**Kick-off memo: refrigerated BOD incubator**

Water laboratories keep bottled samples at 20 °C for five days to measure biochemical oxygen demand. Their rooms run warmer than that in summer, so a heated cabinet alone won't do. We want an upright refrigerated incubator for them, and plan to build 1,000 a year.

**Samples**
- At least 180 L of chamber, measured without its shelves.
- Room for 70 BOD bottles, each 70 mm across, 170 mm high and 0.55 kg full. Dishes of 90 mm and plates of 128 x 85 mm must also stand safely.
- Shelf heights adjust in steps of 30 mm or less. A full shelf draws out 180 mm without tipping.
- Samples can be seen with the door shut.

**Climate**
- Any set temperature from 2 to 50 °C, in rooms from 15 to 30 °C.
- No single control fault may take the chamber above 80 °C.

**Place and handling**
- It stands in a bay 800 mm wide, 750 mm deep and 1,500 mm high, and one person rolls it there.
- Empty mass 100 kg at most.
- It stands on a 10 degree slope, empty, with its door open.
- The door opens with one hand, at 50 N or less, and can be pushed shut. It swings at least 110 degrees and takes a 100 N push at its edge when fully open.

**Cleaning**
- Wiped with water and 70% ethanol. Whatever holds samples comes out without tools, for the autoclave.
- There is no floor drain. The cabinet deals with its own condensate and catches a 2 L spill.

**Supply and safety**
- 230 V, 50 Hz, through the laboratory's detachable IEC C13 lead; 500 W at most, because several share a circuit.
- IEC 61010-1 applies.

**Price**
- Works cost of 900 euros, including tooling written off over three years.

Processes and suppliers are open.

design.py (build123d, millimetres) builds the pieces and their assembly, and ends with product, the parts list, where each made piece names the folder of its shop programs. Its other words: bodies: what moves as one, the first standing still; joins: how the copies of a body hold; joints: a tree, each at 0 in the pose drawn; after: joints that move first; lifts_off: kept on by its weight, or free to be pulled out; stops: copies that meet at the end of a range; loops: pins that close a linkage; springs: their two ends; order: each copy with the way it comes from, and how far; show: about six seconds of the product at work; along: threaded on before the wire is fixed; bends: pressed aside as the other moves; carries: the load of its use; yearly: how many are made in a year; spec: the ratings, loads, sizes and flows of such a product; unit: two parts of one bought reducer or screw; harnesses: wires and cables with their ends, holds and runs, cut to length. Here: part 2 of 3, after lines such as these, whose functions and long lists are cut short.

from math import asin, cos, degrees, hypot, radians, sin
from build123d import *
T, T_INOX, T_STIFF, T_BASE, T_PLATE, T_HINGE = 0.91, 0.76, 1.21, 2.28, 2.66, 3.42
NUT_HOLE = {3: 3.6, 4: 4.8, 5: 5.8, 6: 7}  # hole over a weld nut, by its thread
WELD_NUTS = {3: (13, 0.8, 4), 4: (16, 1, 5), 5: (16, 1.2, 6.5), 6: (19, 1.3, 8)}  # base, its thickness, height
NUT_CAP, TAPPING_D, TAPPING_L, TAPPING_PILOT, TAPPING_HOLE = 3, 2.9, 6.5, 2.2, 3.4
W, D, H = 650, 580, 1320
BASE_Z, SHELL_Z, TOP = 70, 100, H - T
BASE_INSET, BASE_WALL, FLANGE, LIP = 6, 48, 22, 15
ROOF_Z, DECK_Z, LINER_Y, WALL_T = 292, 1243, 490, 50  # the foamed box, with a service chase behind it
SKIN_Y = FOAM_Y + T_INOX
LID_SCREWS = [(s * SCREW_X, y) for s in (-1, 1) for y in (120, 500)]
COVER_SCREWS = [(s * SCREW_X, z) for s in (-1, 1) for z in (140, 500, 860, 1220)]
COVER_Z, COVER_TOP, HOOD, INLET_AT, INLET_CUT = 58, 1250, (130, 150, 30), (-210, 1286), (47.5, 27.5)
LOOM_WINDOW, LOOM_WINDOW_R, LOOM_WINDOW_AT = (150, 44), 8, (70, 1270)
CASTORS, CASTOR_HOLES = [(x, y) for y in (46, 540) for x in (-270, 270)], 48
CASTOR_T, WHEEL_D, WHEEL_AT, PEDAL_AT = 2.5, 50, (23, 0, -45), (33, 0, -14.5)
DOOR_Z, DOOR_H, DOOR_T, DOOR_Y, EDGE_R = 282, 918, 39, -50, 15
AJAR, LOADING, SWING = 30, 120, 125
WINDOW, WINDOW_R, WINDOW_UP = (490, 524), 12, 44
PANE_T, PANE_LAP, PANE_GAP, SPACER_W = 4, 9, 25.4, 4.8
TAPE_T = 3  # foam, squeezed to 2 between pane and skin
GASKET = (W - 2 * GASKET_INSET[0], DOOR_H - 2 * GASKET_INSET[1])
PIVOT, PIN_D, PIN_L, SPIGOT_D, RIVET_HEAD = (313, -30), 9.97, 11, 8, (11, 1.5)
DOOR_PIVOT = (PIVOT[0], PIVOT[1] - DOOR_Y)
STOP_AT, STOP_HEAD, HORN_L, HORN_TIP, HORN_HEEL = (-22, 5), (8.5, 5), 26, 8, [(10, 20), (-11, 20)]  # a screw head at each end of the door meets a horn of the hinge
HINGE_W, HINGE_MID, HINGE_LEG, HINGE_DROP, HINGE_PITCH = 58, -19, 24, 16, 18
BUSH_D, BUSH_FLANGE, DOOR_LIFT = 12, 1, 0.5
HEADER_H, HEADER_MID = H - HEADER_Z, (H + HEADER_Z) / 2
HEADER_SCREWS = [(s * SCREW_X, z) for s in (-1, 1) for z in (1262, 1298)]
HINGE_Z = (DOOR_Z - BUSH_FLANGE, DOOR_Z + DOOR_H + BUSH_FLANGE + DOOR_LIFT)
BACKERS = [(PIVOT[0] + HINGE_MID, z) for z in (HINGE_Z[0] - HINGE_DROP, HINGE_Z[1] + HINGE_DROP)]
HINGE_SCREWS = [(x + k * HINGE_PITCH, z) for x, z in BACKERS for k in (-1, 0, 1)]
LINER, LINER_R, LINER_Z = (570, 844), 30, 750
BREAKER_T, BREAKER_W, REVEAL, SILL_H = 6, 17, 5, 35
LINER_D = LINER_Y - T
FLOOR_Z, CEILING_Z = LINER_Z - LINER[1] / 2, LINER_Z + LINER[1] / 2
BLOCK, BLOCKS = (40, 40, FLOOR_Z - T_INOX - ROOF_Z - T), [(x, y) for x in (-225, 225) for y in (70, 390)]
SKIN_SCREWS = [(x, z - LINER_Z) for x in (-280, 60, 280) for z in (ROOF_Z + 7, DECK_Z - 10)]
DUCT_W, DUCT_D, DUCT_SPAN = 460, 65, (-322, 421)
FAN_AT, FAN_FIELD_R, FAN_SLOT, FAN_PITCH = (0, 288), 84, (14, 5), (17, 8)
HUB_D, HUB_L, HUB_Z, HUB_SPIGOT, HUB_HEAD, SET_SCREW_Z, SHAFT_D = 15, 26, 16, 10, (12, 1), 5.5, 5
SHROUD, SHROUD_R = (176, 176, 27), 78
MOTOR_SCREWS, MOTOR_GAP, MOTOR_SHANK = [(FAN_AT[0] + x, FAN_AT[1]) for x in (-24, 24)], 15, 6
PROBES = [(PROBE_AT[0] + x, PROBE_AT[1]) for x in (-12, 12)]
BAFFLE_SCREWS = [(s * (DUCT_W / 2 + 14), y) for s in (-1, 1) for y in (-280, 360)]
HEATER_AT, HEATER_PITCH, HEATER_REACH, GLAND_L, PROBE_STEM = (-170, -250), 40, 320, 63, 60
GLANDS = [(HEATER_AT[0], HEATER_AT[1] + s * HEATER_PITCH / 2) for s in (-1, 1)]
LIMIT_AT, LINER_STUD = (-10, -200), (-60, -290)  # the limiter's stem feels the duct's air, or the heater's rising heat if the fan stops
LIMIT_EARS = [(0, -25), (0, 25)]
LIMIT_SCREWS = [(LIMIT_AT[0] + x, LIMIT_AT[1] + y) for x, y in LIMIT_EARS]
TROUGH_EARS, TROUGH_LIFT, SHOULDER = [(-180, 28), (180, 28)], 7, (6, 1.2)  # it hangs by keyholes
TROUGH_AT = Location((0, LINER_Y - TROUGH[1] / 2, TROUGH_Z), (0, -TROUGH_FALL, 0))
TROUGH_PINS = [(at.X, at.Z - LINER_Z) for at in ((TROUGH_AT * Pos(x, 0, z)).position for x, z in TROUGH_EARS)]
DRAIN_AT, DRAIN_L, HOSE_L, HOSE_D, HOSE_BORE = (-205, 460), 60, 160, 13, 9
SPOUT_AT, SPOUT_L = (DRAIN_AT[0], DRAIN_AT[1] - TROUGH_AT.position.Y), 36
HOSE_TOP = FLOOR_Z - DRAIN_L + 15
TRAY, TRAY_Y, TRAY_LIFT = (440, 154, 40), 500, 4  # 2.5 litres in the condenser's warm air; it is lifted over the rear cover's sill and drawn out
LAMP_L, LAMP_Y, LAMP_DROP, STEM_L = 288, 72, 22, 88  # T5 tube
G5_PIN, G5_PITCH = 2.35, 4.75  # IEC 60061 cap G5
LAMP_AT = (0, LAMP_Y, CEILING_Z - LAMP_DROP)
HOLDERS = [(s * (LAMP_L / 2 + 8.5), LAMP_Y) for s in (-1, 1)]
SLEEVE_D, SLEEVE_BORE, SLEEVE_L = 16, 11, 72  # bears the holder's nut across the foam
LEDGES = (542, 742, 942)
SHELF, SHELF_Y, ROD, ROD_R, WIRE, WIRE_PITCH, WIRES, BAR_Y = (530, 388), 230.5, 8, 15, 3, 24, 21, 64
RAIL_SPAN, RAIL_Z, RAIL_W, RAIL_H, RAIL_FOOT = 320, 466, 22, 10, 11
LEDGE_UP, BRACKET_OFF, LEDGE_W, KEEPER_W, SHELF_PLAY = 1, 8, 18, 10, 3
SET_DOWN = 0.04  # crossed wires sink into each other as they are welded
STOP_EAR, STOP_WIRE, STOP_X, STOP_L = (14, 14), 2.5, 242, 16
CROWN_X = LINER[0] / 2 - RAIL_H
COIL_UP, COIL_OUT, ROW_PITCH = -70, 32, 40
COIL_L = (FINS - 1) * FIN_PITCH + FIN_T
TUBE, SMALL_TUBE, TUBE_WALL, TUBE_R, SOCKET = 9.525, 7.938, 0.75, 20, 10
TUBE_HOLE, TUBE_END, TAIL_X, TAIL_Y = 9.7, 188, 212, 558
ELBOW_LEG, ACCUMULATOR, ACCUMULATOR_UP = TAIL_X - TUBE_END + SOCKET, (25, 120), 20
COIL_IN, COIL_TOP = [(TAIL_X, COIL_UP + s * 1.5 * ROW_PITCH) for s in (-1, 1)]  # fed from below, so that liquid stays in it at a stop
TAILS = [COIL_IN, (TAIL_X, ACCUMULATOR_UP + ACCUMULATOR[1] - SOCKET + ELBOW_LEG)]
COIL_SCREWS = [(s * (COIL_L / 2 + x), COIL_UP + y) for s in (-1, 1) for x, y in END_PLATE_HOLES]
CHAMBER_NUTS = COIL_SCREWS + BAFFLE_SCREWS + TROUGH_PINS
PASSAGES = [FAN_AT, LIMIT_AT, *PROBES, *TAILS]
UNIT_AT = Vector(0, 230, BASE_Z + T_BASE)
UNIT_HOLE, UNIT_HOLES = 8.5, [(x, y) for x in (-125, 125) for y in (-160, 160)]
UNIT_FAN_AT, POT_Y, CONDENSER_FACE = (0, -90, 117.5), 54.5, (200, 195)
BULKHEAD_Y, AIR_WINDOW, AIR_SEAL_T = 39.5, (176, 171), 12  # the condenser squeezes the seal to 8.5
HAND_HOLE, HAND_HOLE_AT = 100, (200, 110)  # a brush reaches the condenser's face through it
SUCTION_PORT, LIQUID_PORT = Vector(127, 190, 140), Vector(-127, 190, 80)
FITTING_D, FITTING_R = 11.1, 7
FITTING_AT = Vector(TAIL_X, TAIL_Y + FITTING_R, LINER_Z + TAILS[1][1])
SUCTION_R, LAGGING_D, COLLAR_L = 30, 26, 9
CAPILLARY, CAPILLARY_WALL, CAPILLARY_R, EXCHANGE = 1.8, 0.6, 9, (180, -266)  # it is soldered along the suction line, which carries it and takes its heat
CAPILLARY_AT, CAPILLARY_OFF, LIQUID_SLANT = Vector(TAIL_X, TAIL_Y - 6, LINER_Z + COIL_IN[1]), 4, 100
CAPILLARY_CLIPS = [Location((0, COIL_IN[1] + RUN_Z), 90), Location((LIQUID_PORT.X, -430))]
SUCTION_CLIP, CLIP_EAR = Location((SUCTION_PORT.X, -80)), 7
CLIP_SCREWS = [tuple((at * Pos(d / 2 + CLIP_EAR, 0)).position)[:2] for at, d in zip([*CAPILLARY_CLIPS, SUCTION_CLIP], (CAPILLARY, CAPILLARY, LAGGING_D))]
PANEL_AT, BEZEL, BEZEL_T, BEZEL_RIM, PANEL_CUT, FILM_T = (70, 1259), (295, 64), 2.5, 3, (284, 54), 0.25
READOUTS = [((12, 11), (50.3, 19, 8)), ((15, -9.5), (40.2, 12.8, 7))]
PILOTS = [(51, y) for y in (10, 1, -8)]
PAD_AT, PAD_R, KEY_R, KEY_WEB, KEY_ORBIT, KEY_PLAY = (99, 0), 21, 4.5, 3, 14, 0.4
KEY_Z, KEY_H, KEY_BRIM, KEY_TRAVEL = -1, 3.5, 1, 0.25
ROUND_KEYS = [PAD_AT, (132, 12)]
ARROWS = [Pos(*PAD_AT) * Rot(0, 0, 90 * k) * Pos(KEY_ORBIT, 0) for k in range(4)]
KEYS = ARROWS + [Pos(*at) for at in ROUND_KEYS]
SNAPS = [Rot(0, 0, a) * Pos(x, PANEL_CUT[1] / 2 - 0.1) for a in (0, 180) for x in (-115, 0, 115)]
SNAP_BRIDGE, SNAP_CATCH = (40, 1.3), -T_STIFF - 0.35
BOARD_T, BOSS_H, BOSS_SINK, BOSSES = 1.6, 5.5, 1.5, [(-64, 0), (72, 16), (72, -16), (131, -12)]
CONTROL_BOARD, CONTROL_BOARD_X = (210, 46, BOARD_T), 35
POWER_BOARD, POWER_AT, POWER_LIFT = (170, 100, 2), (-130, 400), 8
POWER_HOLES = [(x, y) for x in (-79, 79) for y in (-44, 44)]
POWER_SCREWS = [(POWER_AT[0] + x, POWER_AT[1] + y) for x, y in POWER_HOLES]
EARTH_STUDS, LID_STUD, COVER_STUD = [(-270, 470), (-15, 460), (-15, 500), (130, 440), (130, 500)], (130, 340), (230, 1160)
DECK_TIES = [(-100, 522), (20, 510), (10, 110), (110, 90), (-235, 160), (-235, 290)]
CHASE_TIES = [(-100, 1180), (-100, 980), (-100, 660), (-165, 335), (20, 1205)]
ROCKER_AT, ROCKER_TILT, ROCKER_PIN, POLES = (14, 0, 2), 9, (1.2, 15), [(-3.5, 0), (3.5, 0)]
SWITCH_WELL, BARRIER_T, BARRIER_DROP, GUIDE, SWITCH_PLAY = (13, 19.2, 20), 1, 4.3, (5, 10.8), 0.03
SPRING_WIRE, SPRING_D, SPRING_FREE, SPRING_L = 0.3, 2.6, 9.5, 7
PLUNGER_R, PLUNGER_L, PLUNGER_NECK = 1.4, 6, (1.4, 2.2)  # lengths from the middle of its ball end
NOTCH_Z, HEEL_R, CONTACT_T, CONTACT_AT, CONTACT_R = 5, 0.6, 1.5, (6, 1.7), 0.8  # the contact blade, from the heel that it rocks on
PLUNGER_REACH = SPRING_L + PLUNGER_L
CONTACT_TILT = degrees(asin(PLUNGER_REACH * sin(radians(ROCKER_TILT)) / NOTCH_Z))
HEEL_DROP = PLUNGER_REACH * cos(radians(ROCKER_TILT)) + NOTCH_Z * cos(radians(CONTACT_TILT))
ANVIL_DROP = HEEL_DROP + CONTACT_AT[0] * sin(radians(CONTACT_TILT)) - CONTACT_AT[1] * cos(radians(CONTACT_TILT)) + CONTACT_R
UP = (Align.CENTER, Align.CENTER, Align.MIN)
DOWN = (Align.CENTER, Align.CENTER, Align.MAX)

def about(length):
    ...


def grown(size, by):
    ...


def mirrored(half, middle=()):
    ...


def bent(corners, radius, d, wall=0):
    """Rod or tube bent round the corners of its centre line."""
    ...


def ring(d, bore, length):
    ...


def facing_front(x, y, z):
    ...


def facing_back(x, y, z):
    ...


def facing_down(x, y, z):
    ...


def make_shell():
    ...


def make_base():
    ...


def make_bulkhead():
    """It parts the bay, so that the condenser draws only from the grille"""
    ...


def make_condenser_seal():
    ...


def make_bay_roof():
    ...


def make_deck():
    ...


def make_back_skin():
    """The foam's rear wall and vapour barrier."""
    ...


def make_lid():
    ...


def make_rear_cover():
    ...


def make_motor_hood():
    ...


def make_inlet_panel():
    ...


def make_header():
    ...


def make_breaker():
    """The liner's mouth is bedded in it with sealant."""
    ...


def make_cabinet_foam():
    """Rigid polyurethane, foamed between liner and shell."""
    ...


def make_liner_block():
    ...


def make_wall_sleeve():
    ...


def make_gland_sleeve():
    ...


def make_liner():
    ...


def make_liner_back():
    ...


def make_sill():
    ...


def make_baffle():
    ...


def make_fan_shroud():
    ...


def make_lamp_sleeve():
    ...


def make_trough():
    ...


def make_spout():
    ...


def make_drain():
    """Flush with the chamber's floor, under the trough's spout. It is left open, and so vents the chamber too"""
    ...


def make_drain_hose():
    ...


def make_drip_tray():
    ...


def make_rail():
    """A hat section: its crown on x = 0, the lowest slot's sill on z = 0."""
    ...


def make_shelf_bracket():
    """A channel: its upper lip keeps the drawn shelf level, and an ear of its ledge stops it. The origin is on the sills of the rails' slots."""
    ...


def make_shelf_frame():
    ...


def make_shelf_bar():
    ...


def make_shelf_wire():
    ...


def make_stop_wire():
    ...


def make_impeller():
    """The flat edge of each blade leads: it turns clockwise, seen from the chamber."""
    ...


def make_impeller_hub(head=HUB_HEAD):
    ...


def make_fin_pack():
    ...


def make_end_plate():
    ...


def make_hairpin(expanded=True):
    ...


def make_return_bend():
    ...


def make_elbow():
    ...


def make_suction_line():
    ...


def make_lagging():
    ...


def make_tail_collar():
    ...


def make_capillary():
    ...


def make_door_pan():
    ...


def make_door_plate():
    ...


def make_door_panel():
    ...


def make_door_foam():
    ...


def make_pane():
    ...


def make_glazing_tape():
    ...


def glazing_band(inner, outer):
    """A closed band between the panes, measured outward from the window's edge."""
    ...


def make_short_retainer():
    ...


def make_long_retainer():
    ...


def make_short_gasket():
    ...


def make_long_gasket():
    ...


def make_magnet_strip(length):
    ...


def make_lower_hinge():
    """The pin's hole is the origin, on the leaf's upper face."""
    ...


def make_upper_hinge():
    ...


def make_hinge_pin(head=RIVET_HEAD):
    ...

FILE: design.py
def make_hinge_backer():
    """It reaches from the hinge's screws to the bay roof, or turned over to the deck's flange"""
    to_roof, to_deck = ROOF_Z - BACKERS[0][1], DECK_Z - LIP - BACKERS[1][1]
    with BuildPart() as backer:
        with BuildSketch():
            with Locations((0, to_deck)):
                Rectangle(HINGE_W, to_roof + to_deck, align=(Align.CENTER, Align.MAX))
            with GridLocations(HINGE_PITCH, 0, 3, 1):
                Circle(NUT_HOLE[5] / 2, mode=Mode.SUBTRACT)
        extrude(amount=T_PLATE)
    return backer.part


# ---- Control panel: z out of the header's face

def arrow_outline(play=0):
    """A quarter of the key ring, about its switch."""
    with BuildSketch() as outline:
        with Locations((-KEY_ORBIT, 0)):
            Circle(PAD_R + play)
            Circle(KEY_R + KEY_WEB - play, mode=Mode.SUBTRACT)
        with Locations(Location(((KEY_WEB / 2 - play) / sin(radians(45)) - KEY_ORBIT, 0), -45)):
            Rectangle(2 * PAD_R, 2 * PAD_R, align=Align.MIN, mode=Mode.INTERSECT)
    return outline.sketch


def snap_windows():
    """Openings in the bezel over its barbs."""
    with BuildSketch() as windows:
        with Locations(*SNAPS):
            Rectangle(SNAP_BRIDGE[0], 1, align=(Align.CENTER, Align.MIN))
    return windows.sketch


def display_windows():
    with BuildSketch() as windows:
        for at, size in READOUTS:
            with Locations(at):
                Rectangle(*grown(size, 0.3))
        with Locations(*PILOTS):
            Circle(1.75)
        with Locations(ROUND_KEYS[1]):
            Circle(KEY_R + KEY_PLAY)
    return windows.sketch


def make_bezel():
    arrow, (bridge, t) = arrow_outline(KEY_PLAY), SNAP_BRIDGE
    with BuildPart() as bezel:
        with BuildSketch():
            RectangleRounded(*BEZEL, 3)
        extrude(amount=BEZEL_T + 0.8, taper=2)
        with BuildSketch(Plane.XY.offset(BEZEL_T)):
            RectangleRounded(*grown(BEZEL, -BEZEL_RIM), 1)
        extrude(amount=1, mode=Mode.SUBTRACT)
        with BuildSketch():
            add([display_windows(), snap_windows()])
            with Locations(*SNAPS), Locations((0, -t)):  # slots leave each barb on a springy bridge
                Rectangle(bridge, 1, align=(Align.CENTER, Align.MAX))
            with Locations(*ARROWS):
                add(arrow)
            with Locations(PAD_AT):
                Circle(KEY_R + KEY_PLAY)
        extrude(amount=BEZEL_T, mode=Mode.SUBTRACT)
        with Locations(*[(x, y, -BOSS_H) for x, y in BOSSES]):
            Cone(3, 3.1, BOSS_H, align=UP)
            Cone(1.25, 1.15, BOSS_H + BOSS_SINK, align=UP, mode=Mode.SUBTRACT)
        with GridLocations(PANEL_CUT[0] - 1.8, 0, 2, 1):  # ribs locate it in the cut-out
            Box(1.5, 30, 2.8, align=DOWN)
        with BuildSketch(*[Plane(at * Plane.YZ.location) for at in SNAPS]):  # barbs that catch behind the header's sheet
            Polygon((-t, 0), (0.1 - t, -6), (-0.5, -6), (0.7, SNAP_CATCH - 0.5), (0.7, SNAP_CATCH), (0.05, SNAP_CATCH), (0, 0), align=None)
        extrude(amount=4, both=True)
    return bezel.part


def make_overlay():
    """One unbroken film, printed from behind, seals keys and readouts; it has no adhesive round the keys, and flexes there."""
    with BuildPart() as overlay:
        with BuildSketch():
            RectangleRounded(*grown(BEZEL, -BEZEL_RIM - 0.3), 1)
        extrude(amount=FILM_T)
    return overlay.part


def key_cap(outline, brim):
    with BuildPart() as key:
        extrude(outline, amount=KEY_H)
        fillet(key.edges().group_by(Axis.Z)[-1], 0.5)
        extrude(brim, amount=0.7)  # keeps it behind the bezel
        Cylinder(1.6, 2.5, align=UP, mode=Mode.SUBTRACT)  # stretches over the switch's 3.5 mm stem
    return key.part


def make_arrow_key():
    return key_cap(arrow_outline(), arrow_outline(KEY_BRIM))


def make_round_key():
    return key_cap(Circle(KEY_R), Circle(KEY_R + KEY_BRIM))


def board(size, middle, holes):
    with BuildPart() as bare:
        with BuildSketch():
            with Locations((middle, 0)):
                Rectangle(*size[:2])
            with Locations(*holes):
                Circle(1.6, mode=Mode.SUBTRACT)
        extrude(amount=size[2])
    return bare.part


def make_control_board():
    return board(CONTROL_BOARD, CONTROL_BOARD_X, BOSSES)


def make_power_board():
    return board(POWER_BOARD, 0, POWER_HOLES)


# ---- Bought units: their mounting sizes and outlines

def make_castor_plate():
    with BuildPart() as plate:
        with BuildSketch():
            RectangleRounded(60, 60, 5)
            with GridLocations(CASTOR_HOLES, CASTOR_HOLES, 2, 2):
                Circle(3.1, mode=Mode.SUBTRACT)
        extrude(amount=-CASTOR_T)
        with BuildSketch(Plane.XZ):  # upper race and king pin
            Polygon((0, -2), (0, -14), (3.6, -14), (5.8, -12.2), (4, -12.2), (4, -5.6), (18.4, -5.6), (14.4, -2), align=None)
        revolve()
    return plate.part


def make_castor_fork(braked):
    with BuildPart() as fork:
        with BuildSketch(Plane.XZ):
            with Locations(WHEEL_AT[::2]):
                Circle(7.8)
            Polygon((-20, -10), (-20, -18), (18, -51), (30.7, -44), *([(38, -16), (38, -10)] if braked else [(20, -10)]), align=None)
        extrude(amount=12.5 + CASTOR_T, both=True)
        with Locations((0, 0, -12), (70, 0, 0)):
            Box(100, 25, 60, align=DOWN, mode=Mode.SUBTRACT)
        with Locations((0, 0, -10)):  # lower race
            Cone(20, 18.4, 4, align=UP)
            Hole(4.1, 5)
        with Locations(facing_front(*WHEEL_AT)):
            Cylinder(3, 37)
        with BuildSketch(*[Plane.XZ.offset(y) for y in (-18.4, 14.5)]), Locations(WHEEL_AT[::2]):
            RegularPolygon(4.8, 6, major_radius=False)
        extrude(amount=3.9)
        if braked:
            with Locations(facing_front(*PEDAL_AT)):
                Cylinder(2.5, 31)
    return fork.part


def make_castor_wheel():
    with BuildPart() as wheel:
        Cylinder(WHEEL_D / 2, 20)
        fillet(wheel.edges().filter_by(GeomType.CIRCLE), 3.2)
        with Locations((0, 0, -10), (0, 0, 10)):
            Cylinder(16.5, 12, mode=Mode.SUBTRACT)
        Cylinder(7.4, 24.6)
        Hole(3.1)
    return wheel.part


def make_castor_pedal():
    with BuildPart() as pedal:
        with BuildSketch(Plane.XZ):
            Circle(4)
            Polygon((0, -4), (9, -3.3), (39, -6.3), (39, -3.7), (9, -0.7), (2, 3.4), align=None)
            Circle(2.6, mode=Mode.SUBTRACT)
        extrude(amount=12.1, both=True)
    return pedal.part


def make_condenser():
    with BuildPart() as frame:
        with BuildSketch(Plane.XZ):  # a folded tray on two feet
            Polygon(*mirrored([(108, 18), (108, 0), (140, 0), (140, 2), (110, 2), (110, 20)]), align=None)
        extrude(amount=190, both=True)
        with Locations(*UNIT_HOLES):
            Hole(UNIT_HOLE / 2)
        with Locations((0, -142, 20)):  # the air passes between fins, drawn as one block
            Box(CONDENSER_FACE[0], 80, CONDENSER_FACE[1], align=UP)
        with Locations((0, -182, UNIT_FAN_AT[2])), GridLocations(6, 0, 31, 1):
            Box(3, 8, 185, mode=Mode.SUBTRACT)
        with Locations(facing_back(*UNIT_FAN_AT)):  # fan ring, motor bracket, motor and shaft
            with Locations((0, 0, -13.5)):
                Cylinder(91.5, 28, align=UP)
                Cylinder(90, 28, align=UP, mode=Mode.SUBTRACT)
            with Locations((0, 0, 14.5)):
                for angle in (45, -45):
                    Box(182, 14, 3, rotation=(0, 0, angle), align=UP)
                Cylinder(38, 45, align=UP)
                Cylinder(3, 27, align=DOWN)
    return frame.part


def make_condenser_fan():
    with BuildPart() as fan:
        with PolarLocations(50, 5):
            Box(68, 34, 1.5, rotation=(32, 0, 0))
        Cylinder(24, 22)
        Hole(3.1)
    return fan.part


def make_compressor():
    with BuildPart() as compressor:
        with BuildSketch(Plane.XY.offset(36)):
            SlotOverall(185, 145)
        extrude(amount=160)
        fillet(compressor.edges().filter_by(Plane.XY), 26)
        with Locations((0, 0, 34.5)):  # foot plate on four rubber feet
            Box(175, 135, 3)
        with Locations((0, 0, 20)), GridLocations(153, 113, 2, 2):
            Cylinder(10, 18, align=UP)
        with Locations((0, 78.5, 135)):  # terminal box with start relay and overload protector
            Box(62, 40, 56)
    return compressor.part


def make_unit_pipes():
    (x, back, low), high = LIQUID_PORT, SUCTION_PORT.Z
    with BuildPart() as pipes:
        add(bent([(-92.5, POT_Y, 130), (x, POT_Y, 130), (x, -152, 130), (-100, -152, 130)], 12, 6.4))  # hot gas
        add(bent([(-100, -152, low), (x, -152, low), (x, back, low)], 12, 6.4, 2.2))  # liquid; its end takes the capillary
        add(facing_back(x, POT_Y - 65, low) * ring(20, 6, 90))  # drier
        add(bent([(92.5, POT_Y, high), (-x, POT_Y, high), (-x, back, high)], 12, SMALL_TUBE, TUBE_WALL))  # suction
        add(bent([(92.5, POT_Y, 100), (-x, POT_Y, 100), (-x, back, 100)], 12, 6.4))  # process tube, pinched and brazed shut after charging
    return pipes.part


def make_motor_stator():
    with BuildPart() as stator:
        with Locations((0, -10, -10)):  # laminations
            Box(61, 64, 16)
        with Locations((0, -36, -10)):  # coil and tabs
            Box(35, 34, 38)
            with Locations((-9, -21, 7), (9, -21, 7)):
                Box(6.3, 8, 0.8)
        with Locations((0, 0, -10)):  # bearing brackets
            Box(59, 13, 20)
            Box(36, 13, 34)
            Cylinder(8, 48)
            Cylinder(15, 20, mode=Mode.SUBTRACT)
        with GridLocations(48, 0, 2, 1):
            Hole(4.3 / 2)
        Hole(SHAFT_D / 2 + 0.04)
    return stator.part


def make_motor_rotor():
    with BuildPart() as rotor:
        with Locations((0, 0, -10)):
            Cylinder(14.7, 19)
        with Locations((0, 0, -46)):
            Cylinder(SHAFT_D / 2, 148, align=UP)
        with Locations((0, 0, -41)):  # its own cooling wheel
            Cylinder(8, 8)
            with PolarLocations(13, 5):
                Box(12, 9, 1, rotation=(35, 0, 0))
    return rotor.part


def make_heater():
    """A hairpin whose unheated ends turn through the wall; the hexagons' faces lie on z = 0."""
    y, end = HEATER_PITCH / 2, -GLAND_L - 4
    with BuildPart() as heater:
        add(bent([(0, -y, end), (0, -y, 30), (HEATER_REACH, -y, 30), (HEATER_REACH, y, 30), (0, y, 30), (0, y, end)], 18, 8.5))
        with Locations((HEATER_REACH / 2, 0, 30)), GridLocations(6, HEATER_PITCH, 45, 2):  # fins keep the sheath under 200 C
            Cylinder(12.5, 0.4, rotation=(0, 90, 0))
        with BuildSketch(), GridLocations(0, HEATER_PITCH, 1, 2):
            RegularPolygon(9.5, 6, major_radius=False)
        extrude(amount=5)
        with GridLocations(0, HEATER_PITCH, 1, 2):
            Cylinder(7, GLAND_L, align=DOWN)
            Box(6.3, 0.8, 9 - end, align=DOWN)
    return heater.part


def make_thermostat():
    """Its head stands on z = 0, and its stem reaches through the wall."""
    with BuildPart() as thermostat:
        with BuildSketch():
            RectangleRounded(24, 60, 4)
            with Locations(*LIMIT_EARS):
                Circle(TAPPING_HOLE / 2, mode=Mode.SUBTRACT)
        extrude(amount=1)
        Box(36, 36, 28, align=UP)
        Cylinder(2.5, 36, align=UP)  # reset button
        Cylinder(4, 110, align=DOWN)
        with Locations((-22, -8, 18), (-22, 8, 18)):
            Box(8, 6.3, 0.8)
    return thermostat.part


def make_probe():
    with BuildPart() as probe:
        with BuildSketch():
            RegularPolygon(6, 6, major_radius=False)
        extrude(amount=4)
        Cylinder(2.5, 60, align=UP)
        Cylinder(4, PROBE_STEM, align=DOWN)
    return probe.part


def make_accumulator():
    """The elbow that enters from below stands up inside it."""
    (d, length), neck = ACCUMULATOR, SMALL_TUBE / 2 + 0.05
    inside = [(neck, 0), (neck, SOCKET), (d / 2 - TUBE_WALL, 2 * SOCKET), (d / 2 - TUBE_WALL, length - 2 * SOCKET), (neck, length - SOCKET), (neck, length)]
    with BuildPart() as accumulator:
        with BuildSketch(Plane.XZ):
            Polygon(*[(r + TUBE_WALL, z) for r, z in inside], *inside[::-1], align=None)
        revolve()
    return accumulator.part


def make_suction_fitting():
    with BuildPart() as fitting:
        add(bent([(0, -2 * FITTING_R, 0), (0, 0, 0), (-2 * FITTING_R, 0, 0)], FITTING_R, FITTING_D, (FITTING_D - SMALL_TUBE) / 2))
        with Locations(Location((-FITTING_R, 0, 0), (0, 90, 0))):
            Cylinder(TUBE / 2, FITTING_R, align=DOWN, mode=Mode.SUBTRACT)
    return fitting.part


def make_capillary_fitting():
    with BuildPart() as fitting:
        add(ring(FITTING_D, SMALL_TUBE, FITTING_R))
        Cone(3, FITTING_D / 2, 3.5, align=DOWN)
        Hole(CAPILLARY / 2)
    return fitting.part


def make_pipe_clip(d, off):
    """It hangs from z = 0 and cradles a pipe along y."""
    with BuildPart() as clip:
        Box(d + 3, 10, off + 0.35 * d, align=DOWN)
        with Locations(facing_front(0, 0, -off)):
            Hole(d / 2)
        with Locations((d / 2 + CLIP_EAR, 0)):
            Box(12, 10, 2, align=DOWN)
            Hole(TAPPING_HOLE / 2)
    return clip.part


def make_blanking_grommet():
    with BuildPart() as grommet:
        Cylinder(HAND_HOLE / 2 + 5, 2, align=UP)
        Cylinder(HAND_HOLE / 2, T, align=DOWN)
        with Locations((0, 0, -T)):
            Cone(HAND_HOLE / 2 - 1, HAND_HOLE / 2 + 0.8, 3, align=DOWN)
        Cylinder(HAND_HOLE / 2 - 3, 5, align=DOWN, mode=Mode.SUBTRACT)
    return grommet.part


def make_lamp_holder():
    """It hangs from z = 0 on an M10x1 stem that carries its lead, its slot toward +x."""
    with BuildPart() as holder:
        Box(16, 24, LAMP_DROP + 12, align=DOWN)
        fillet(holder.edges().filter_by(Axis.X).group_by(Axis.Z)[0], 9)
        Box(16, 44, 3, align=DOWN)
        Cylinder(5, STEM_L, align=UP)
        with Locations((8, 0, -LAMP_DROP)):  # the pins go up the slot and turn a quarter into the contacts
            Box(15, G5_PIN + 0.5, 20, align=DOWN, mode=Mode.SUBTRACT)
            Cylinder((G5_PITCH + G5_PIN) / 2 + 0.02, 15, rotation=(0, 90, 0), mode=Mode.SUBTRACT)
    return holder.part


def make_lamp():
    with BuildPart() as lamp:
        Cylinder(8, LAMP_L, rotation=(0, 90, 0))
        with GridLocations(0, G5_PITCH, 1, 2):
            Cylinder(G5_PIN / 2, LAMP_L + 14, rotation=(0, 90, 0))
    return lamp.part


def make_inlet():
    """The socket lies toward -x, the switch toward +x."""
    width, length, depth = SWITCH_WELL
    with BuildPart() as inlet:
        with BuildSketch():
            RectangleRounded(51.5, 31, 2)
        extrude(amount=3)
        Box(*grown(INLET_CUT, -0.2), 24, align=DOWN)
        with BuildSketch(Plane.YZ):  # snaps
            Polygon(*mirrored([(13.2, -8), (14.4, -1.1)]), align=None)
        extrude(amount=4, both=True)
        for x, size in ((-13.5, (16.6, 24.6, 16.5)), (0.3, (7, 23, 0.5))):  # socket, fuse drawer
            with Locations((x, 0, 3)):
                Box(*size, align=DOWN, mode=Mode.SUBTRACT)
        with Locations(ROCKER_AT):
            Box(width, length, 2 * depth, mode=Mode.SUBTRACT)
            Cylinder(ROCKER_PIN[0] / 2 + SWITCH_PLAY, ROCKER_PIN[1] + 0.2, rotation=(0, 90, 0), mode=Mode.SUBTRACT)
            with Locations((0, 0, -depth)):
                Box(BARRIER_T, length, depth - BARRIER_DROP, align=UP)  # parts the poles, and takes a hard push on the rocker
                with Locations(*POLES):  # each pole's cradle, rest and fixed contact; the metal is drawn in one with the housing
                    Box(4, 2.4, depth - HEEL_DROP - HEEL_R / 2, align=UP)
                    with GridLocations(0, 2 * CONTACT_AT[0], 1, 2):
                        Cylinder(1.5, depth - ANVIL_DROP, align=UP)
            with Locations(*[(*at, -HEEL_DROP) for at in POLES]):
                Cylinder(HEEL_R + SWITCH_PLAY, CONTACT_T + 0.2, rotation=(0, 90, 0), mode=Mode.SUBTRACT)
        with Locations(*[(x, y, -14) for x, y in INLET_TABS[:3]]):
            Box(4, 2, 15.5, align=UP)
        with Locations(*[(x, y, -24) for x, y in INLET_TABS]):
            Box(4.8, 0.8, 8, align=DOWN)
    return inlet.part


INLET_TABS = [(-15.5, 7), (-15.5, -7), (-11.5, 0), *[(ROCKER_AT[0] + x, y) for y in (4, -4) for x, _ in POLES]]  # socket, fixed contacts, cradles


def make_rocker():
    with BuildPart() as rocker:
        with BuildSketch(Plane.YZ):
            Polygon((-8.2, -3), (8.2, -3), (8.8, 3.2), (0, 1.8), (-8.8, 3.2), align=None)
        extrude(amount=6.3, both=True)
        Cylinder(ROCKER_PIN[0] / 2, ROCKER_PIN[1], rotation=(0, 90, 0))
        with Locations(*POLES):  # a guide for each spring and plunger
            Cylinder(GUIDE[0] / 2, GUIDE[1], align=DOWN)
            Cylinder(PLUNGER_R + 2 * SWITCH_PLAY, GUIDE[1], align=DOWN, mode=Mode.SUBTRACT)
    return rocker.part


def make_rocker_plunger():
    with BuildPart() as plunger:
        Sphere(PLUNGER_R)
        Cylinder(PLUNGER_NECK[0] / 2, PLUNGER_NECK[1], align=UP)
        with Locations((0, 0, PLUNGER_L)):
            Cylinder(PLUNGER_R, PLUNGER_L - PLUNGER_NECK[1], align=DOWN)
    return plunger.part


def make_contact_blade():
    """The plunger sits in its notch and throws it over centre, from its rest onto the fixed contact."""
    y, z = CONTACT_AT
    with BuildPart() as blade:
        with BuildSketch(Plane.YZ):
            Polygon(*mirrored([(HEEL_R, 0), (HEEL_R, z - CONTACT_R / 2), (y, z - CONTACT_R / 2), (y, z + CONTACT_R), (2, z + CONTACT_R), (2, NOTCH_Z + 0.5)]), align=None)
            Circle(HEEL_R)
            with Locations(*mirrored([CONTACT_AT])):
                Circle(CONTACT_R)
            with Locations((0, NOTCH_Z)):
                Circle(PLUNGER_R + SWITCH_PLAY, mode=Mode.SUBTRACT)
        extrude(amount=CONTACT_T / 2, both=True)
    return blade.part


def make_switch_body():
    with BuildPart() as body:
        Box(6, 6, 3.5, align=UP)
        with GridLocations(0, 4.5, 1, 2):
            Box(9, 0.7, 0.3, align=UP)
        with Locations((0, 0, 2.7 - KEY_TRAVEL)):
            Cylinder(1.85, 2, align=UP, mode=Mode.SUBTRACT)
    return body.part


def make_switch_stem():
    with BuildPart() as stem:
        with Locations((0, 0, 2.7)):
            Cylinder(1.75, 4.3, align=UP)
    return stem.part


def make_readout(size):
    with BuildPart() as readout:
        Box(*size, align=UP)
    return readout.part


def make_pilot():
    with BuildPart() as pilot:
        Cylinder(1.5, 7.8, align=UP)
        fillet(pilot.edges().sort_by(Axis.Z)[-1], 1.4)
        Cylinder(2, 4, align=UP)
    return pilot.part


def make_bush():
    with BuildPart() as bush:
        Cylinder(9, BUSH_FLANGE, align=UP)
        Cylinder(BUSH_D / 2, 6, align=DOWN)
        Hole(5.02)
    return bush.part


def make_edge_guard():
    with BuildPart() as guard:
        for grow, height, mode in ((3, T / 2 + 1, Mode.ADD), (3, T / 2, Mode.SUBTRACT), (0, T / 2, Mode.ADD), (-1, T / 2 + 1, Mode.SUBTRACT)):
            with BuildSketch():
                RectangleRounded(*grown(LOOM_WINDOW, grow), LOOM_WINDOW_R + grow)
            extrude(amount=height, both=True, mode=mode)
    return guard.part


def make_tie_mount():
    with BuildPart() as mount:
        Box(19, 19, 1.5, align=UP)
        Box(6, 9, 4.5, align=UP)
        with Locations((0, 0, 1.5)):
            Box(6, 5, 1.8, align=UP, mode=Mode.SUBTRACT)
    return mount.part


def make_stud(length):
    with BuildPart() as stud:
        Cylinder(5, 1.25, align=DOWN)
        Cylinder(2, length, align=UP)
    return stud.part


def make_screw(d, length, head_d, head_h, dome=0.7):
    with BuildPart() as screw:
        Cylinder(head_d / 2, head_h, align=UP)
        fillet(screw.edges().sort_by(Axis.Z)[-1], dome * head_h)
        Cylinder(d / 2, length, align=DOWN)
        with BuildSketch(Plane.XY.offset(head_h)):
            RegularPolygon(0.32 * d, 6, major_radius=False)
        extrude(amount=-head_h / 2, mode=Mode.SUBTRACT)
    return screw.part


def make_shoulder_screw():
    with BuildPart() as screw:
        with Locations((0, 0, SHOULDER[1])):
            add(make_screw(4, 6 + SHOULDER[1], 9, 2.4, 0.3))
        Cylinder(SHOULDER[0] / 2, SHOULDER[1], align=UP)
    return screw.part


def make_set_screw():
    with BuildPart() as screw:
        Cylinder(2, 5, align=DOWN)
        with BuildSketch():
            RegularPolygon(1, 6, major_radius=False)
        extrude(amount=-2, mode=Mode.SUBTRACT)
    return screw.part


def make_nut(d, flats, height):
    with BuildPart() as nut:
        with BuildSketch():
            RegularPolygon(flats / 2, 6, major_radius=False)
        extrude(amount=height)
        Hole(d / 2)
    return nut.part


def make_weld_nut(d, capped=False):
    base, t, height = WELD_NUTS[d]
    with BuildPart() as nut:
        Cylinder(base / 2, t, align=UP)
        Cylinder(d / 2 + t, height + capped * (NUT_CAP + t), align=UP)
        Cylinder(d / 2, height + capped * NUT_CAP, align=UP, mode=Mode.SUBTRACT)
    return nut.part


def make_motor_nut():
    with BuildPart() as nut:  # its shank is pressed into the back skin
        add(make_weld_nut(4, True))
        add(facing_down(0, 0, 0) * ring(MOTOR_SHANK, 4.3, T_INOX))
    return nut.part


def make_clinch_nut(d, body, shank):
    with BuildPart() as nut:
        Cylinder(body[0] / 2, body[1], align=UP)
        Cylinder(shank[0] / 2, shank[1], align=DOWN)
        Hole(d / 2)
    return nut.part


# ---- Places

WALL = facing_front(0, LINER_Y, LINER_Z)
COIL = WALL * Pos(0, COIL_UP, COIL_OUT)
SKIN = facing_front(0, SKIN_Y, LINER_Z)
MOTOR = SKIN * Pos(*FAN_AT, -MOTOR_GAP)
HUB = WALL * Pos(*FAN_AT, HUB_Z)
UNIT = Pos(UNIT_AT)
DOOR = Location((*PIVOT, DOOR_Z + DOOR_H / 2), (0, 0, AJAR)) * Pos(-DOOR_PIVOT[0], -DOOR_PIVOT[1])
GLAZING = DOOR * facing_front(0, (T + DOOR_T - T_INOX) / 2, WINDOW_UP)
SEAL = DOOR * facing_back(0, DOOR_T, 0)
PANEL = facing_front(PANEL_AT[0], DOOR_Y, PANEL_AT[1])
CONTROLS = PANEL * Pos(0, 0, -BOSS_H)
INLET = facing_back(INLET_AT[0], D + T, INLET_AT[1])
ROCKER = INLET * Location(ROCKER_AT, (-ROCKER_TILT, 0, 0))
GUIDES = [ROCKER * Pos(*at) for at in POLES]
CRADLES = [INLET * Pos(ROCKER_AT) * Location((*at, -HEEL_DROP), (CONTACT_TILT, 0, 0)) for at in POLES]
SHELVES = [Pos(0, SHELF_Y, z + ROD / 2) for z in LEDGES]
SWIVELS = [Pos(x, y, BASE_Z) for x, y in CASTORS]
CASTOR_BOLTS = [at * hole for at in SWIVELS for hole in GridLocations(CASTOR_HOLES, CASTOR_HOLES, 2, 2)]
COVER_SEATS = [facing_back(x, T, z) for x, z in HEADER_SCREWS] + [Pos(x, y, H) for x, y in LID_SCREWS] + [facing_back(x, D + T, z) for x, z in COVER_SCREWS]
STUDS = [Pos(x, y, DECK_Z) for x, y in EARTH_STUDS] + [facing_down(*LID_STUD, TOP), facing_front(COVER_STUD[0], D, COVER_STUD[1]), SKIN * facing_down(*LINER_STUD, 0)]
NUT_SEATS, WASHER_T = [at * Pos(0, 0, 0.8) for at in STUDS], 0.5
MOTOR_SEATS = [SKIN * facing_down(x, y, -MOTOR_GAP - 20) for x, y in MOTOR_SCREWS]
TAPPING_SEATS = [facing_down(*at, -t) for places, t in ((SKIN_SCREWS, 0), (LIMIT_SCREWS, 1), (CLIP_SCREWS, 2)) for at in places]
TIES = [Pos(x, y, DECK_Z) for x, y in DECK_TIES] + [facing_back(x, SKIN_Y, z) for x, z in CHASE_TIES]
BOTH = [Rot(0, 0, 0), Rot(0, 0, 180)]


def short_sides(size):
    return [turn * Pos(0, size[1] / 2) for turn in BOTH]


def long_sides(size):
    return [turn * Rot(0, 0, 90) * Pos(0, size[0] / 2) for turn in BOTH]


def copies(piece, places, frame=Location()):
    return [frame * place * piece for place in places]


if __name__ == "__main__":
    assembly = Compound(children=[
        Pos(0, 0, BASE_Z) * make_base(),  # Base-1
        Pos(0, 0, 0) * make_shell(),  # Shell-1
        Pos(0, 0, ROOF_Z) * make_bay_roof(),  # Bay roof-1
        Pos(0, BULKHEAD_Y, UNIT_AT.Z) * make_bulkhead(),  # Bulkhead-1
        facing_back(UNIT_AT.X, BULKHEAD_Y, UNIT_AT.Z + UNIT_FAN_AT[2]) * make_condenser_seal(),  # Condenser seal-1
        facing_back(HAND_HOLE_AT[0], BULKHEAD_Y, UNIT_AT.Z + HAND_HOLE_AT[1]) * make_blanking_grommet(),  # Blanking grommet-1
        Pos(0, 0, DECK_Z) * make_deck(),  # Deck-1
        Pos(0, 0, TOP) * make_lid(),  # Lid-1
        facing_front(0, D + T, 0) * make_rear_cover(),  # Rear cover-1
        facing_front(FAN_AT[0], D + T + HOOD[2], LINER_Z + FAN_AT[1]) * make_motor_hood(),  # Motor hood-1
        facing_front(0, D + T, COVER_TOP) * make_inlet_panel(),  # Inlet panel-1
        Pos(0, DOOR_Y, HEADER_MID) * make_header(),  # Header-1
        *copies(make_clinch_nut(4, (7.9, 2), (5.4, 0.9)), [facing_front(x, -T_STIFF, z) for x, z in HEADER_SCREWS]),  # Clinch nut
        *copies(make_weld_nut(4), [at * facing_down(0, 0, -2 * T) for at in COVER_SEATS[4:]]),  # Cover nut
        *copies(make_screw(4, 8, 7.6, 2.2), [at * Pos(0, 0, WASHER_T) for at in COVER_SEATS]),  # Cover screw
        facing_front(LOOM_WINDOW_AT[0], T / 2, LOOM_WINDOW_AT[1]) * make_edge_guard(),  # Edge guard-1
        *copies(make_castor_plate(), SWIVELS[:2]),  # Front castor plate
        *copies(make_castor_fork(True), SWIVELS[:2]),  # Front castor fork
        *copies(make_castor_wheel(), [at * facing_front(*WHEEL_AT) for at in SWIVELS[:2]]),  # Front castor wheel
        *copies(make_castor_pedal(), [at * Pos(PEDAL_AT) for at in SWIVELS[:2]]),  # Brake pedal
        *copies(make_castor_plate(), SWIVELS[2:]),  # Rear castor plate
        *copies(make_castor_fork(False), SWIVELS[2:]),  # Rear castor fork
        *copies(make_castor_wheel(), [at * facing_front(*WHEEL_AT) for at in SWIVELS[2:]]),  # Rear castor wheel
        *copies(make_screw(6, 12, 10.5, 3.3), [at * facing_down(0, 0, -CASTOR_T) for at in CASTOR_BOLTS]),  # Castor screw
        *copies(make_weld_nut(6), CASTOR_BOLTS, Pos(0, 0, T_BASE)),  # Castor nut
        WALL * Pos(0, 0, LINER_D - BREAKER_T) * make_breaker(),  # Breaker-1
        WALL * make_cabinet_foam(),  # Cabinet foam-1
        WALL * make_liner(),  # Liner-1
        WALL * make_liner_back(),  # Liner back-1
        *copies(make_liner_block(), [Pos(*at, ROOF_Z + T) for at in BLOCKS]),  # Liner block
        *copies(make_wall_sleeve(), [Pos(*at, T_INOX) for at in PASSAGES], SKIN),  # Wall sleeve
        *copies(make_gland_sleeve(), [Pos(*at, T_INOX) for at in GLANDS], SKIN),  # Gland sleeve
        SKIN * make_back_skin(),  # Back skin-1
        *copies(make_screw(TAPPING_D, TAPPING_L, 5.5, 2.4), TAPPING_SEATS, SKIN),  # Skin screw
        Pos(0, BREAKER_T, FLOOR_Z) * make_sill(),  # Sill-1
        WALL * make_baffle(),  # Baffle-1
        *copies(make_screw(4, 6, 7.6, 2.2), [Pos(x, y, T_INOX) for x, y in COIL_SCREWS + BAFFLE_SCREWS], WALL),  # Chamber screw
        *copies(make_weld_nut(4, True), [facing_down(x, y, -T_INOX) for x, y in CHAMBER_NUTS], WALL),  # Chamber nut
        WALL * Pos(*FAN_AT, DUCT_D - T_INOX - SHROUD[2]) * make_fan_shroud(),  # Fan shroud-1
        TROUGH_AT * make_trough(),  # Trough-1

        TROUGH_AT * Pos(*SPOUT_AT, T_INOX - SPOUT_L) * make_spout(),  # Spout-1
        *copies(make_shoulder_screw(), [Pos(*at) for at in TROUGH_PINS], WALL),  # Trough screw
        Pos(*DRAIN_AT, FLOOR_Z - DRAIN_L) * make_drain(),  # Drain-1
        Pos(*DRAIN_AT, HOSE_TOP - HOSE_L) * make_drain_hose(),  # Drain hose-1
        Pos(*DRAIN_AT, HOSE_TOP - 10) * ring(13.9, 12.7, 7),  # Hose clip-1
        Pos(0, TRAY_Y, UNIT_AT.Z) * make_drip_tray(),  # Drip tray-1
        *copies(make_rail(), [turn * Pos(CROWN_X, y) for turn in BOTH for y in about(RAIL_SPAN)], Pos(0, SHELF_Y, RAIL_Z)),  # Rail
        *copies(make_shelf_bracket(), [Pos(0, SHELF_Y, z - LEDGE_UP) * turn * Pos(CROWN_X, 0) for z in LEDGES for turn in BOTH]),  # Shelf bracket
        *copies(make_shelf_frame(), SHELVES),  # Shelf frame
        *copies(make_shelf_bar(), [at * Pos(0, y) for at in SHELVES for y in (-BAR_Y, BAR_Y)]),  # Shelf bar
        *copies(make_shelf_wire(), [at * Pos((k - WIRES // 2) * WIRE_PITCH, 0, (ROD + WIRE) / 2 - SET_DOWN) for at in SHELVES for k in range(WIRES)]),  # Shelf wire
        *copies(make_stop_wire(), [at * Pos(x, BAR_Y, SET_DOWN - (ROD + STOP_WIRE) / 2) for at in SHELVES for x in (STOP_X, -STOP_X)]),  # Stop wire
        MOTOR * make_motor_stator(),  # Fan motor-1
        MOTOR * make_motor_rotor(),  # Fan motor rotor-1
        *copies(ring(8, 4.3, MOTOR_GAP), [facing_down(*at, 0) for at in MOTOR_SCREWS], SKIN),  # Motor spacer
        *copies(make_screw(4, 40, 7, 4, 0.1), [at * Pos(0, 0, WASHER_T) for at in MOTOR_SEATS]),  # Motor screw
        *copies(make_motor_nut(), [Pos(*at, T_INOX) for at in MOTOR_SCREWS], SKIN),  # Motor nut
        SKIN * facing_down(*FAN_AT, 0) * ring(16, SHAFT_D, 1.5),  # Shaft seal-1
        *copies(make_nut(4, 7, 3.2), [at * Pos(0, 0, WASHER_T) for at in NUT_SEATS]),  # Nut
        *copies(ring(8, 4.3, WASHER_T), NUT_SEATS + MOTOR_SEATS + COVER_SEATS),  # Lock washer
        HUB * make_impeller_hub(),  # Impeller hub-1
        HUB * facing_down(0, 0, HUB_L + T_STIFF) * make_impeller(),  # Impeller-1
        HUB * Location((SHAFT_D / 2 + 5, 0, SET_SCREW_Z), (0, 90, 0)) * make_set_screw(),  # Set screw-1
        WALL * Pos(*HEATER_AT, 1.5) * make_heater(),  # Heater-1
        *copies(ring(20, 14.2, 1.5), [Pos(*at) for at in GLANDS], WALL),  # Heater seal
        *copies(make_nut(14, 21, 7), [facing_down(*at, 0) for at in GLANDS], SKIN),  # Heater nut
        SKIN * facing_down(*LIMIT_AT, 0) * make_thermostat(),  # Limit thermostat-1
        *copies(make_probe(), [Pos(*at) for at in PROBES], WALL),  # Probe
        *copies(make_nut(8, 13, 4), [facing_down(*at, 0) for at in PROBES], SKIN),  # Probe nut
        *copies(make_lamp_holder(), [Pos(*at, CEILING_Z) * turn for at, turn in zip(HOLDERS, BOTH)]),  # Lamp holder
        *copies(make_lamp_sleeve(), [Pos(*at, CEILING_Z + T_INOX) for at in HOLDERS]),  # Lamp sleeve
        *copies(make_nut(10, 14, 3), [Pos(*at, CEILING_Z + T_INOX + SLEEVE_L) for at in HOLDERS]),  # Holder nut
        Pos(LAMP_AT) * make_lamp(),  # Lamp-1
        COIL * Location((-COIL_L / 2, 0, 0), (0, 90, 0)) * make_fin_pack(),  # Fin pack-1
        *copies(make_end_plate(), [turn * Pos(COIL_L / 2, 0, -COIL_OUT) for turn in BOTH], COIL),  # End plate
        *copies(make_hairpin(), [Location((TUBE_END, y, 0), (0, 0, 180)) for y in (ROW_PITCH, -ROW_PITCH)], COIL),  # Hairpin
        COIL * Pos(TUBE_END - SOCKET, 0) * make_return_bend(),  # Return bend-1
        *copies(make_elbow(), [Location((*at, COIL_OUT), turn) for at, turn in ((COIL_TOP, (90, 0, 0)), (COIL_IN, (0, 0, 0)), (TAILS[1], (0, 0, 90)))], WALL),  # Elbow
        WALL * facing_back(TAIL_X, ACCUMULATOR_UP, COIL_OUT) * make_accumulator(),  # Accumulator-1
        facing_front(TAIL_X, TAIL_Y, CAPILLARY_AT.Z) * make_capillary_fitting(),  # Capillary fitting-1
        Pos(CAPILLARY_AT) * make_capillary(),  # Capillary-1
        Pos(FITTING_AT) * make_suction_fitting(),  # Suction fitting-1
        Pos(FITTING_AT) * make_suction_line(),  # Suction line-1
        Pos(FITTING_AT) * make_lagging(),  # Lagging-1
        *copies(make_tail_collar(), [*[facing_down(*at, 0) for at in TAILS], facing_down(*COIL_IN, -COLLAR_L)], SKIN),  # Tail collar
        *copies(make_pipe_clip(CAPILLARY, CAPILLARY_OFF), CAPILLARY_CLIPS, SKIN),  # Capillary clip
        SKIN * SUCTION_CLIP * make_pipe_clip(LAGGING_D, FITTING_AT.Y - SKIN_Y),  # Suction clip-1
        UNIT * make_condenser(),  # Condenser-1
        UNIT * facing_front(*UNIT_FAN_AT) * make_condenser_fan(),  # Condenser fan-1
        UNIT * Pos(0, POT_Y) * make_compressor(),  # Compressor-1
        UNIT * make_unit_pipes(),  # Unit pipes-1
        *copies(make_screw(6, 12, 10.5, 3.3), [facing_down(x, y, -T_BASE) for x, y in UNIT_HOLES], UNIT),  # Unit screw
        *copies(make_clinch_nut(6, (11, 4), (UNIT_HOLE, 1.8)), [Pos(x, y, 2) for x, y in UNIT_HOLES], UNIT),  # Unit nut
        DOOR * make_door_pan(),  # Door pan-1
        DOOR * make_door_foam(),  # Door foam-1
        DOOR * facing_front(0, DOOR_T, 0) * make_door_panel(),  # Door panel-1
        *copies(make_door_plate(), [Pos(*DOOR_PIVOT, z) for z in (T - DOOR_H / 2, DOOR_H / 2 - T - T_PLATE)], DOOR),  # Door plate
        *copies(make_bush(), [facing_down(*DOOR_PIVOT, -DOOR_H / 2), Pos(*DOOR_PIVOT, DOOR_H / 2)], DOOR),  # Bush
        *copies(make_screw(5, 8, *STOP_HEAD, 0.1), [facing_down(*DOOR_PIVOT, -DOOR_H / 2), Pos(*DOOR_PIVOT, DOOR_H / 2)], DOOR * Pos(*STOP_AT)),  # Stop screw
        *copies(make_pane(), [Pos(0, 0, z - PANE_T / 2) for z in about(PANE_GAP + PANE_T)], GLAZING),  # Pane
        *copies(make_glazing_tape(), [Pos(0, 0, z - TAPE_T / 2) for z in about(DOOR_T - T - T_INOX - TAPE_T)], GLAZING),  # Glazing tape
        GLAZING * glazing_band(0, SPACER_W),  # Pane spacer-1
        GLAZING * glazing_band(SPACER_W, PANE_LAP),  # Pane sealant-1
        *copies(make_short_retainer(), short_sides(GASKET), SEAL),  # Short retainer
        *copies(make_long_retainer(), long_sides(GASKET), SEAL),  # Long retainer
        *copies(make_short_gasket(), short_sides(GASKET), SEAL),  # Short gasket
        *copies(make_long_gasket(), long_sides(GASKET), SEAL),  # Long gasket
        *copies(make_magnet_strip(GASKET[0]), short_sides(GASKET), SEAL),  # Short magnet
        *copies(make_magnet_strip(GASKET[1]), long_sides(GASKET), SEAL),  # Long magnet
        Pos(*PIVOT, HINGE_Z[0]) * make_lower_hinge(),  # Lower hinge-1
        Pos(*PIVOT, HINGE_Z[1]) * make_upper_hinge(),  # Upper hinge-1
        *copies(make_hinge_pin(), [Pos(*PIVOT, HINGE_Z[0]), facing_down(*PIVOT, HINGE_Z[1])]),  # Hinge pin
        *copies(make_hinge_backer(), [facing_back(x, T, z) * turn for (x, z), turn in zip(BACKERS, BOTH)]),  # Hinge backer
        *copies(make_weld_nut(5, True), [facing_back(x, T + T_PLATE, z) for x, z in HINGE_SCREWS]),  # Hinge nut
        *copies(make_screw(5, 12, 9.5, 2.75), [facing_front(x, -T_HINGE, z) for x, z in HINGE_SCREWS]),  # Hinge screw
        PANEL * make_bezel(),  # Bezel-1
        PANEL * Pos(0, 0, BEZEL_T) * make_overlay(),  # Overlay-1
        *copies(make_arrow_key(), KEYS[:4], PANEL * Pos(0, 0, KEY_Z)),  # Arrow key
        *copies(make_round_key(), KEYS[4:], PANEL * Pos(0, 0, KEY_Z)),  # Round key
        CONTROLS * Pos(0, 0, -BOARD_T) * make_control_board(),  # Control board-1
        *copies(make_screw(3, 8, 5.7, 2.5), [facing_down(x, y, -BOARD_T) for x, y in BOSSES], CONTROLS),  # Bezel screw
        *copies(make_switch_body(), KEYS, CONTROLS),  # Key switch
        *copies(make_switch_stem(), KEYS, CONTROLS),  # Key switch stem
        CONTROLS * Pos(*READOUTS[0][0]) * make_readout(READOUTS[0][1]),  # Actual readout-1
        CONTROLS * Pos(*READOUTS[1][0]) * make_readout(READOUTS[1][1]),  # Set readout-1
        *copies(make_pilot(), [Pos(*at) for at in PILOTS], CONTROLS),  # Pilot LED
        Pos(*POWER_AT, DECK_Z + POWER_LIFT) * make_power_board(),  # Power board-1
        *copies(ring(6, 3.2, POWER_LIFT), [Pos(x, y, DECK_Z) for x, y in POWER_SCREWS]),  # Board spacer
        *copies(make_screw(3, 16, 5.7, 1.65), [Pos(x, y, DECK_Z + POWER_LIFT + POWER_BOARD[2]) for x, y in POWER_SCREWS]),  # Board screw
        *copies(make_weld_nut(3, True), [facing_down(x, y, DECK_Z - T) for x, y in POWER_SCREWS]),  # Board nut
        INLET * make_inlet(),  # Mains inlet-1
        ROCKER * make_rocker(),  # Mains rocker-1
        *copies(ring(SPRING_D, SPRING_D - 2 * SPRING_WIRE, SPRING_L), [at * Pos(0, 0, -SPRING_L) for at in GUIDES]),  # Rocker spring
        *copies(make_rocker_plunger(), [at * Pos(0, 0, -PLUNGER_REACH) for at in GUIDES]),  # Rocker plunger
        *copies(make_contact_blade(), CRADLES),  # Contact blade
        *copies(make_stud(10), [at * Pos(0, 0, -T) for at in STUDS[:-1]]),  # Earth stud
        WALL * facing_down(*LINER_STUD, 0) * make_stud(WALL_T + 10),  # Liner earth stud-1
        SKIN * Pos(*LINER_STUD, T_INOX) * ring(8, 4.3, WALL_T),  # Stud spacer-1
        *copies(make_tie_mount(), TIES),  # Tie mount
    ])


def made(name, material, finish, **more):
    return {name: {"folder": name.lower().replace(" ", "_"), "material": material, "finish": finish, **more}}


def bought(name, sold_as, material, finish, grams, **more):
    return {name: {"bought": sold_as, "material": material, "finish": finish, "grams": grams, **more}}


def threads(d, pitch, span, places=((0, 0),), male=True):
    return [{"male": male, "d": d, "pitch": pitch, "from": [*at, span[0]], "to": [*at, span[1]]} for at in places]


def weld_nut(name, d, material, grams, capped=False):
    (base, _, height), finish = WELD_NUTS[d], BRIGHT if material == INOX else "steel"
    return bought(name, f"{'capped ' * capped}round-base weld nut M{d}, base {base}, {finish}", material, finish, grams,
                  threads=threads(d, PITCH[d], (0, height + capped * NUT_CAP), male=False))


def named(piece, last, first=1):
    return [f"{piece}-{k}" for k in range(first, last + 1)]


def joined(how, first, *others):
    return [[other, first, how] for other in others]


def locked(screw, nut, count):
    return [[*pair, "glue"] for pair in zip(named(screw, count), named(nut, count))]


def point(frame, x=0, y=0, z=0):
    return list((frame * Pos(x, y, z)).position)


def way(frame, x, y, z):
    return list(Vector(point(frame, x, y, z)) - frame.position)


def put(names, side=None, travel=30, **more):
    return {"put": [names] if isinstance(names, str) else names, **({"from": side, "travel": travel} if side else {}), **more}


def hinge(name, on, at, axis, **more):
    return {"name": name, "type": "hinge", "on": on, "moves": name, "at": at, "axis": axis, **more}


def socket(board_name, reference):
    return {"board": f"{board_name} board-1", "ref": reference}


def tabs(on, by, out, *places):
    return {"on": on, "by": by, "out": out, "at": [sum(v) / len(v) for v in zip(*places)], "pins": {str(k): at for k, at in enumerate(places, 1)}}


def inlet_tabs(first, last):
    return tabs("Mains inlet-1", "spade 4.8", FRONT, *[point(INLET, x, y, -30) for x, y in INLET_TABS[first:last + 1]])


def earth(stud, out, on=None):
    return {"on": on or f"Earth stud-{stud}", "by": "ring M4", "at": point(STUDS[stud - 1]), "out": out, "row": way(STUDS[stud - 1], 0, 0, 1)}


def tie(mount, bundle):
    return {"tie": f"Tie mount-{mount}", "at": point(TIES[mount - 1], z=4.5 + bundle / 2), "along": way(TIES[mount - 1], 0, 1, 0)}


def mains_pair(net, start, end):
    return [[net, f"{start}.1", f"{end}.1", LIVE, AMPS[net]], ["N", f"{start}.2", f"{end}.2", NEUTRAL, AMPS[net]]]


def harness(name, ends, holds, runs, wires):
    return {"name": name, "after": "Cover screw-4", "ends": ends, "holds": holds, "runs": runs, "wires": wires}


RIGHT, LEFT, REAR, FRONT, ABOVE, BELOW = [1, 0, 0], [-1, 0, 0], [0, 1, 0], [0, -1, 0], [0, 0, 1], [0, 0, -1]
DOOR_BACK, DOOR_SIDE, OPEN = way(DOOR, 0, 1, 0), way(DOOR, 1, 0, 0), LOADING - AJAR
STEEL, PLATE, INOX, WHITE, BRIGHT = "steel DC01", "mild steel S235", "stainless steel 304", "#dcd9d0 paint", "stainless steel"
ALUMINIUM = "aluminium 5052-H32"
PITCH = {3: 0.5, 4: 0.7, 5: 0.8, 6: 1}
BRAKED = "heavy-duty braked swivel castor, ball-bearing polyurethane wheel 50, plate 60 square, 80 kg"
UNBRAKED = "heavy-duty swivel castor, ball-bearing polyurethane wheel 50, plate 60 square, 80 kg"
COOLER = "hermetic condensing unit R600a with fan, drier and overload protector, 230 V 90 W"
FAN_MOTOR = "shaded-pole oven fan motor 230 V 25 W, frame 61, impedance protected, with long shaft and cooling wheel"
MAINS = f"snap-in IEC C14 appliance inlet with 5 A fuse and two-pole switch, 250 V, its rocker on compression springs of 0.82 N/mm, free length {SPRING_FREE}"
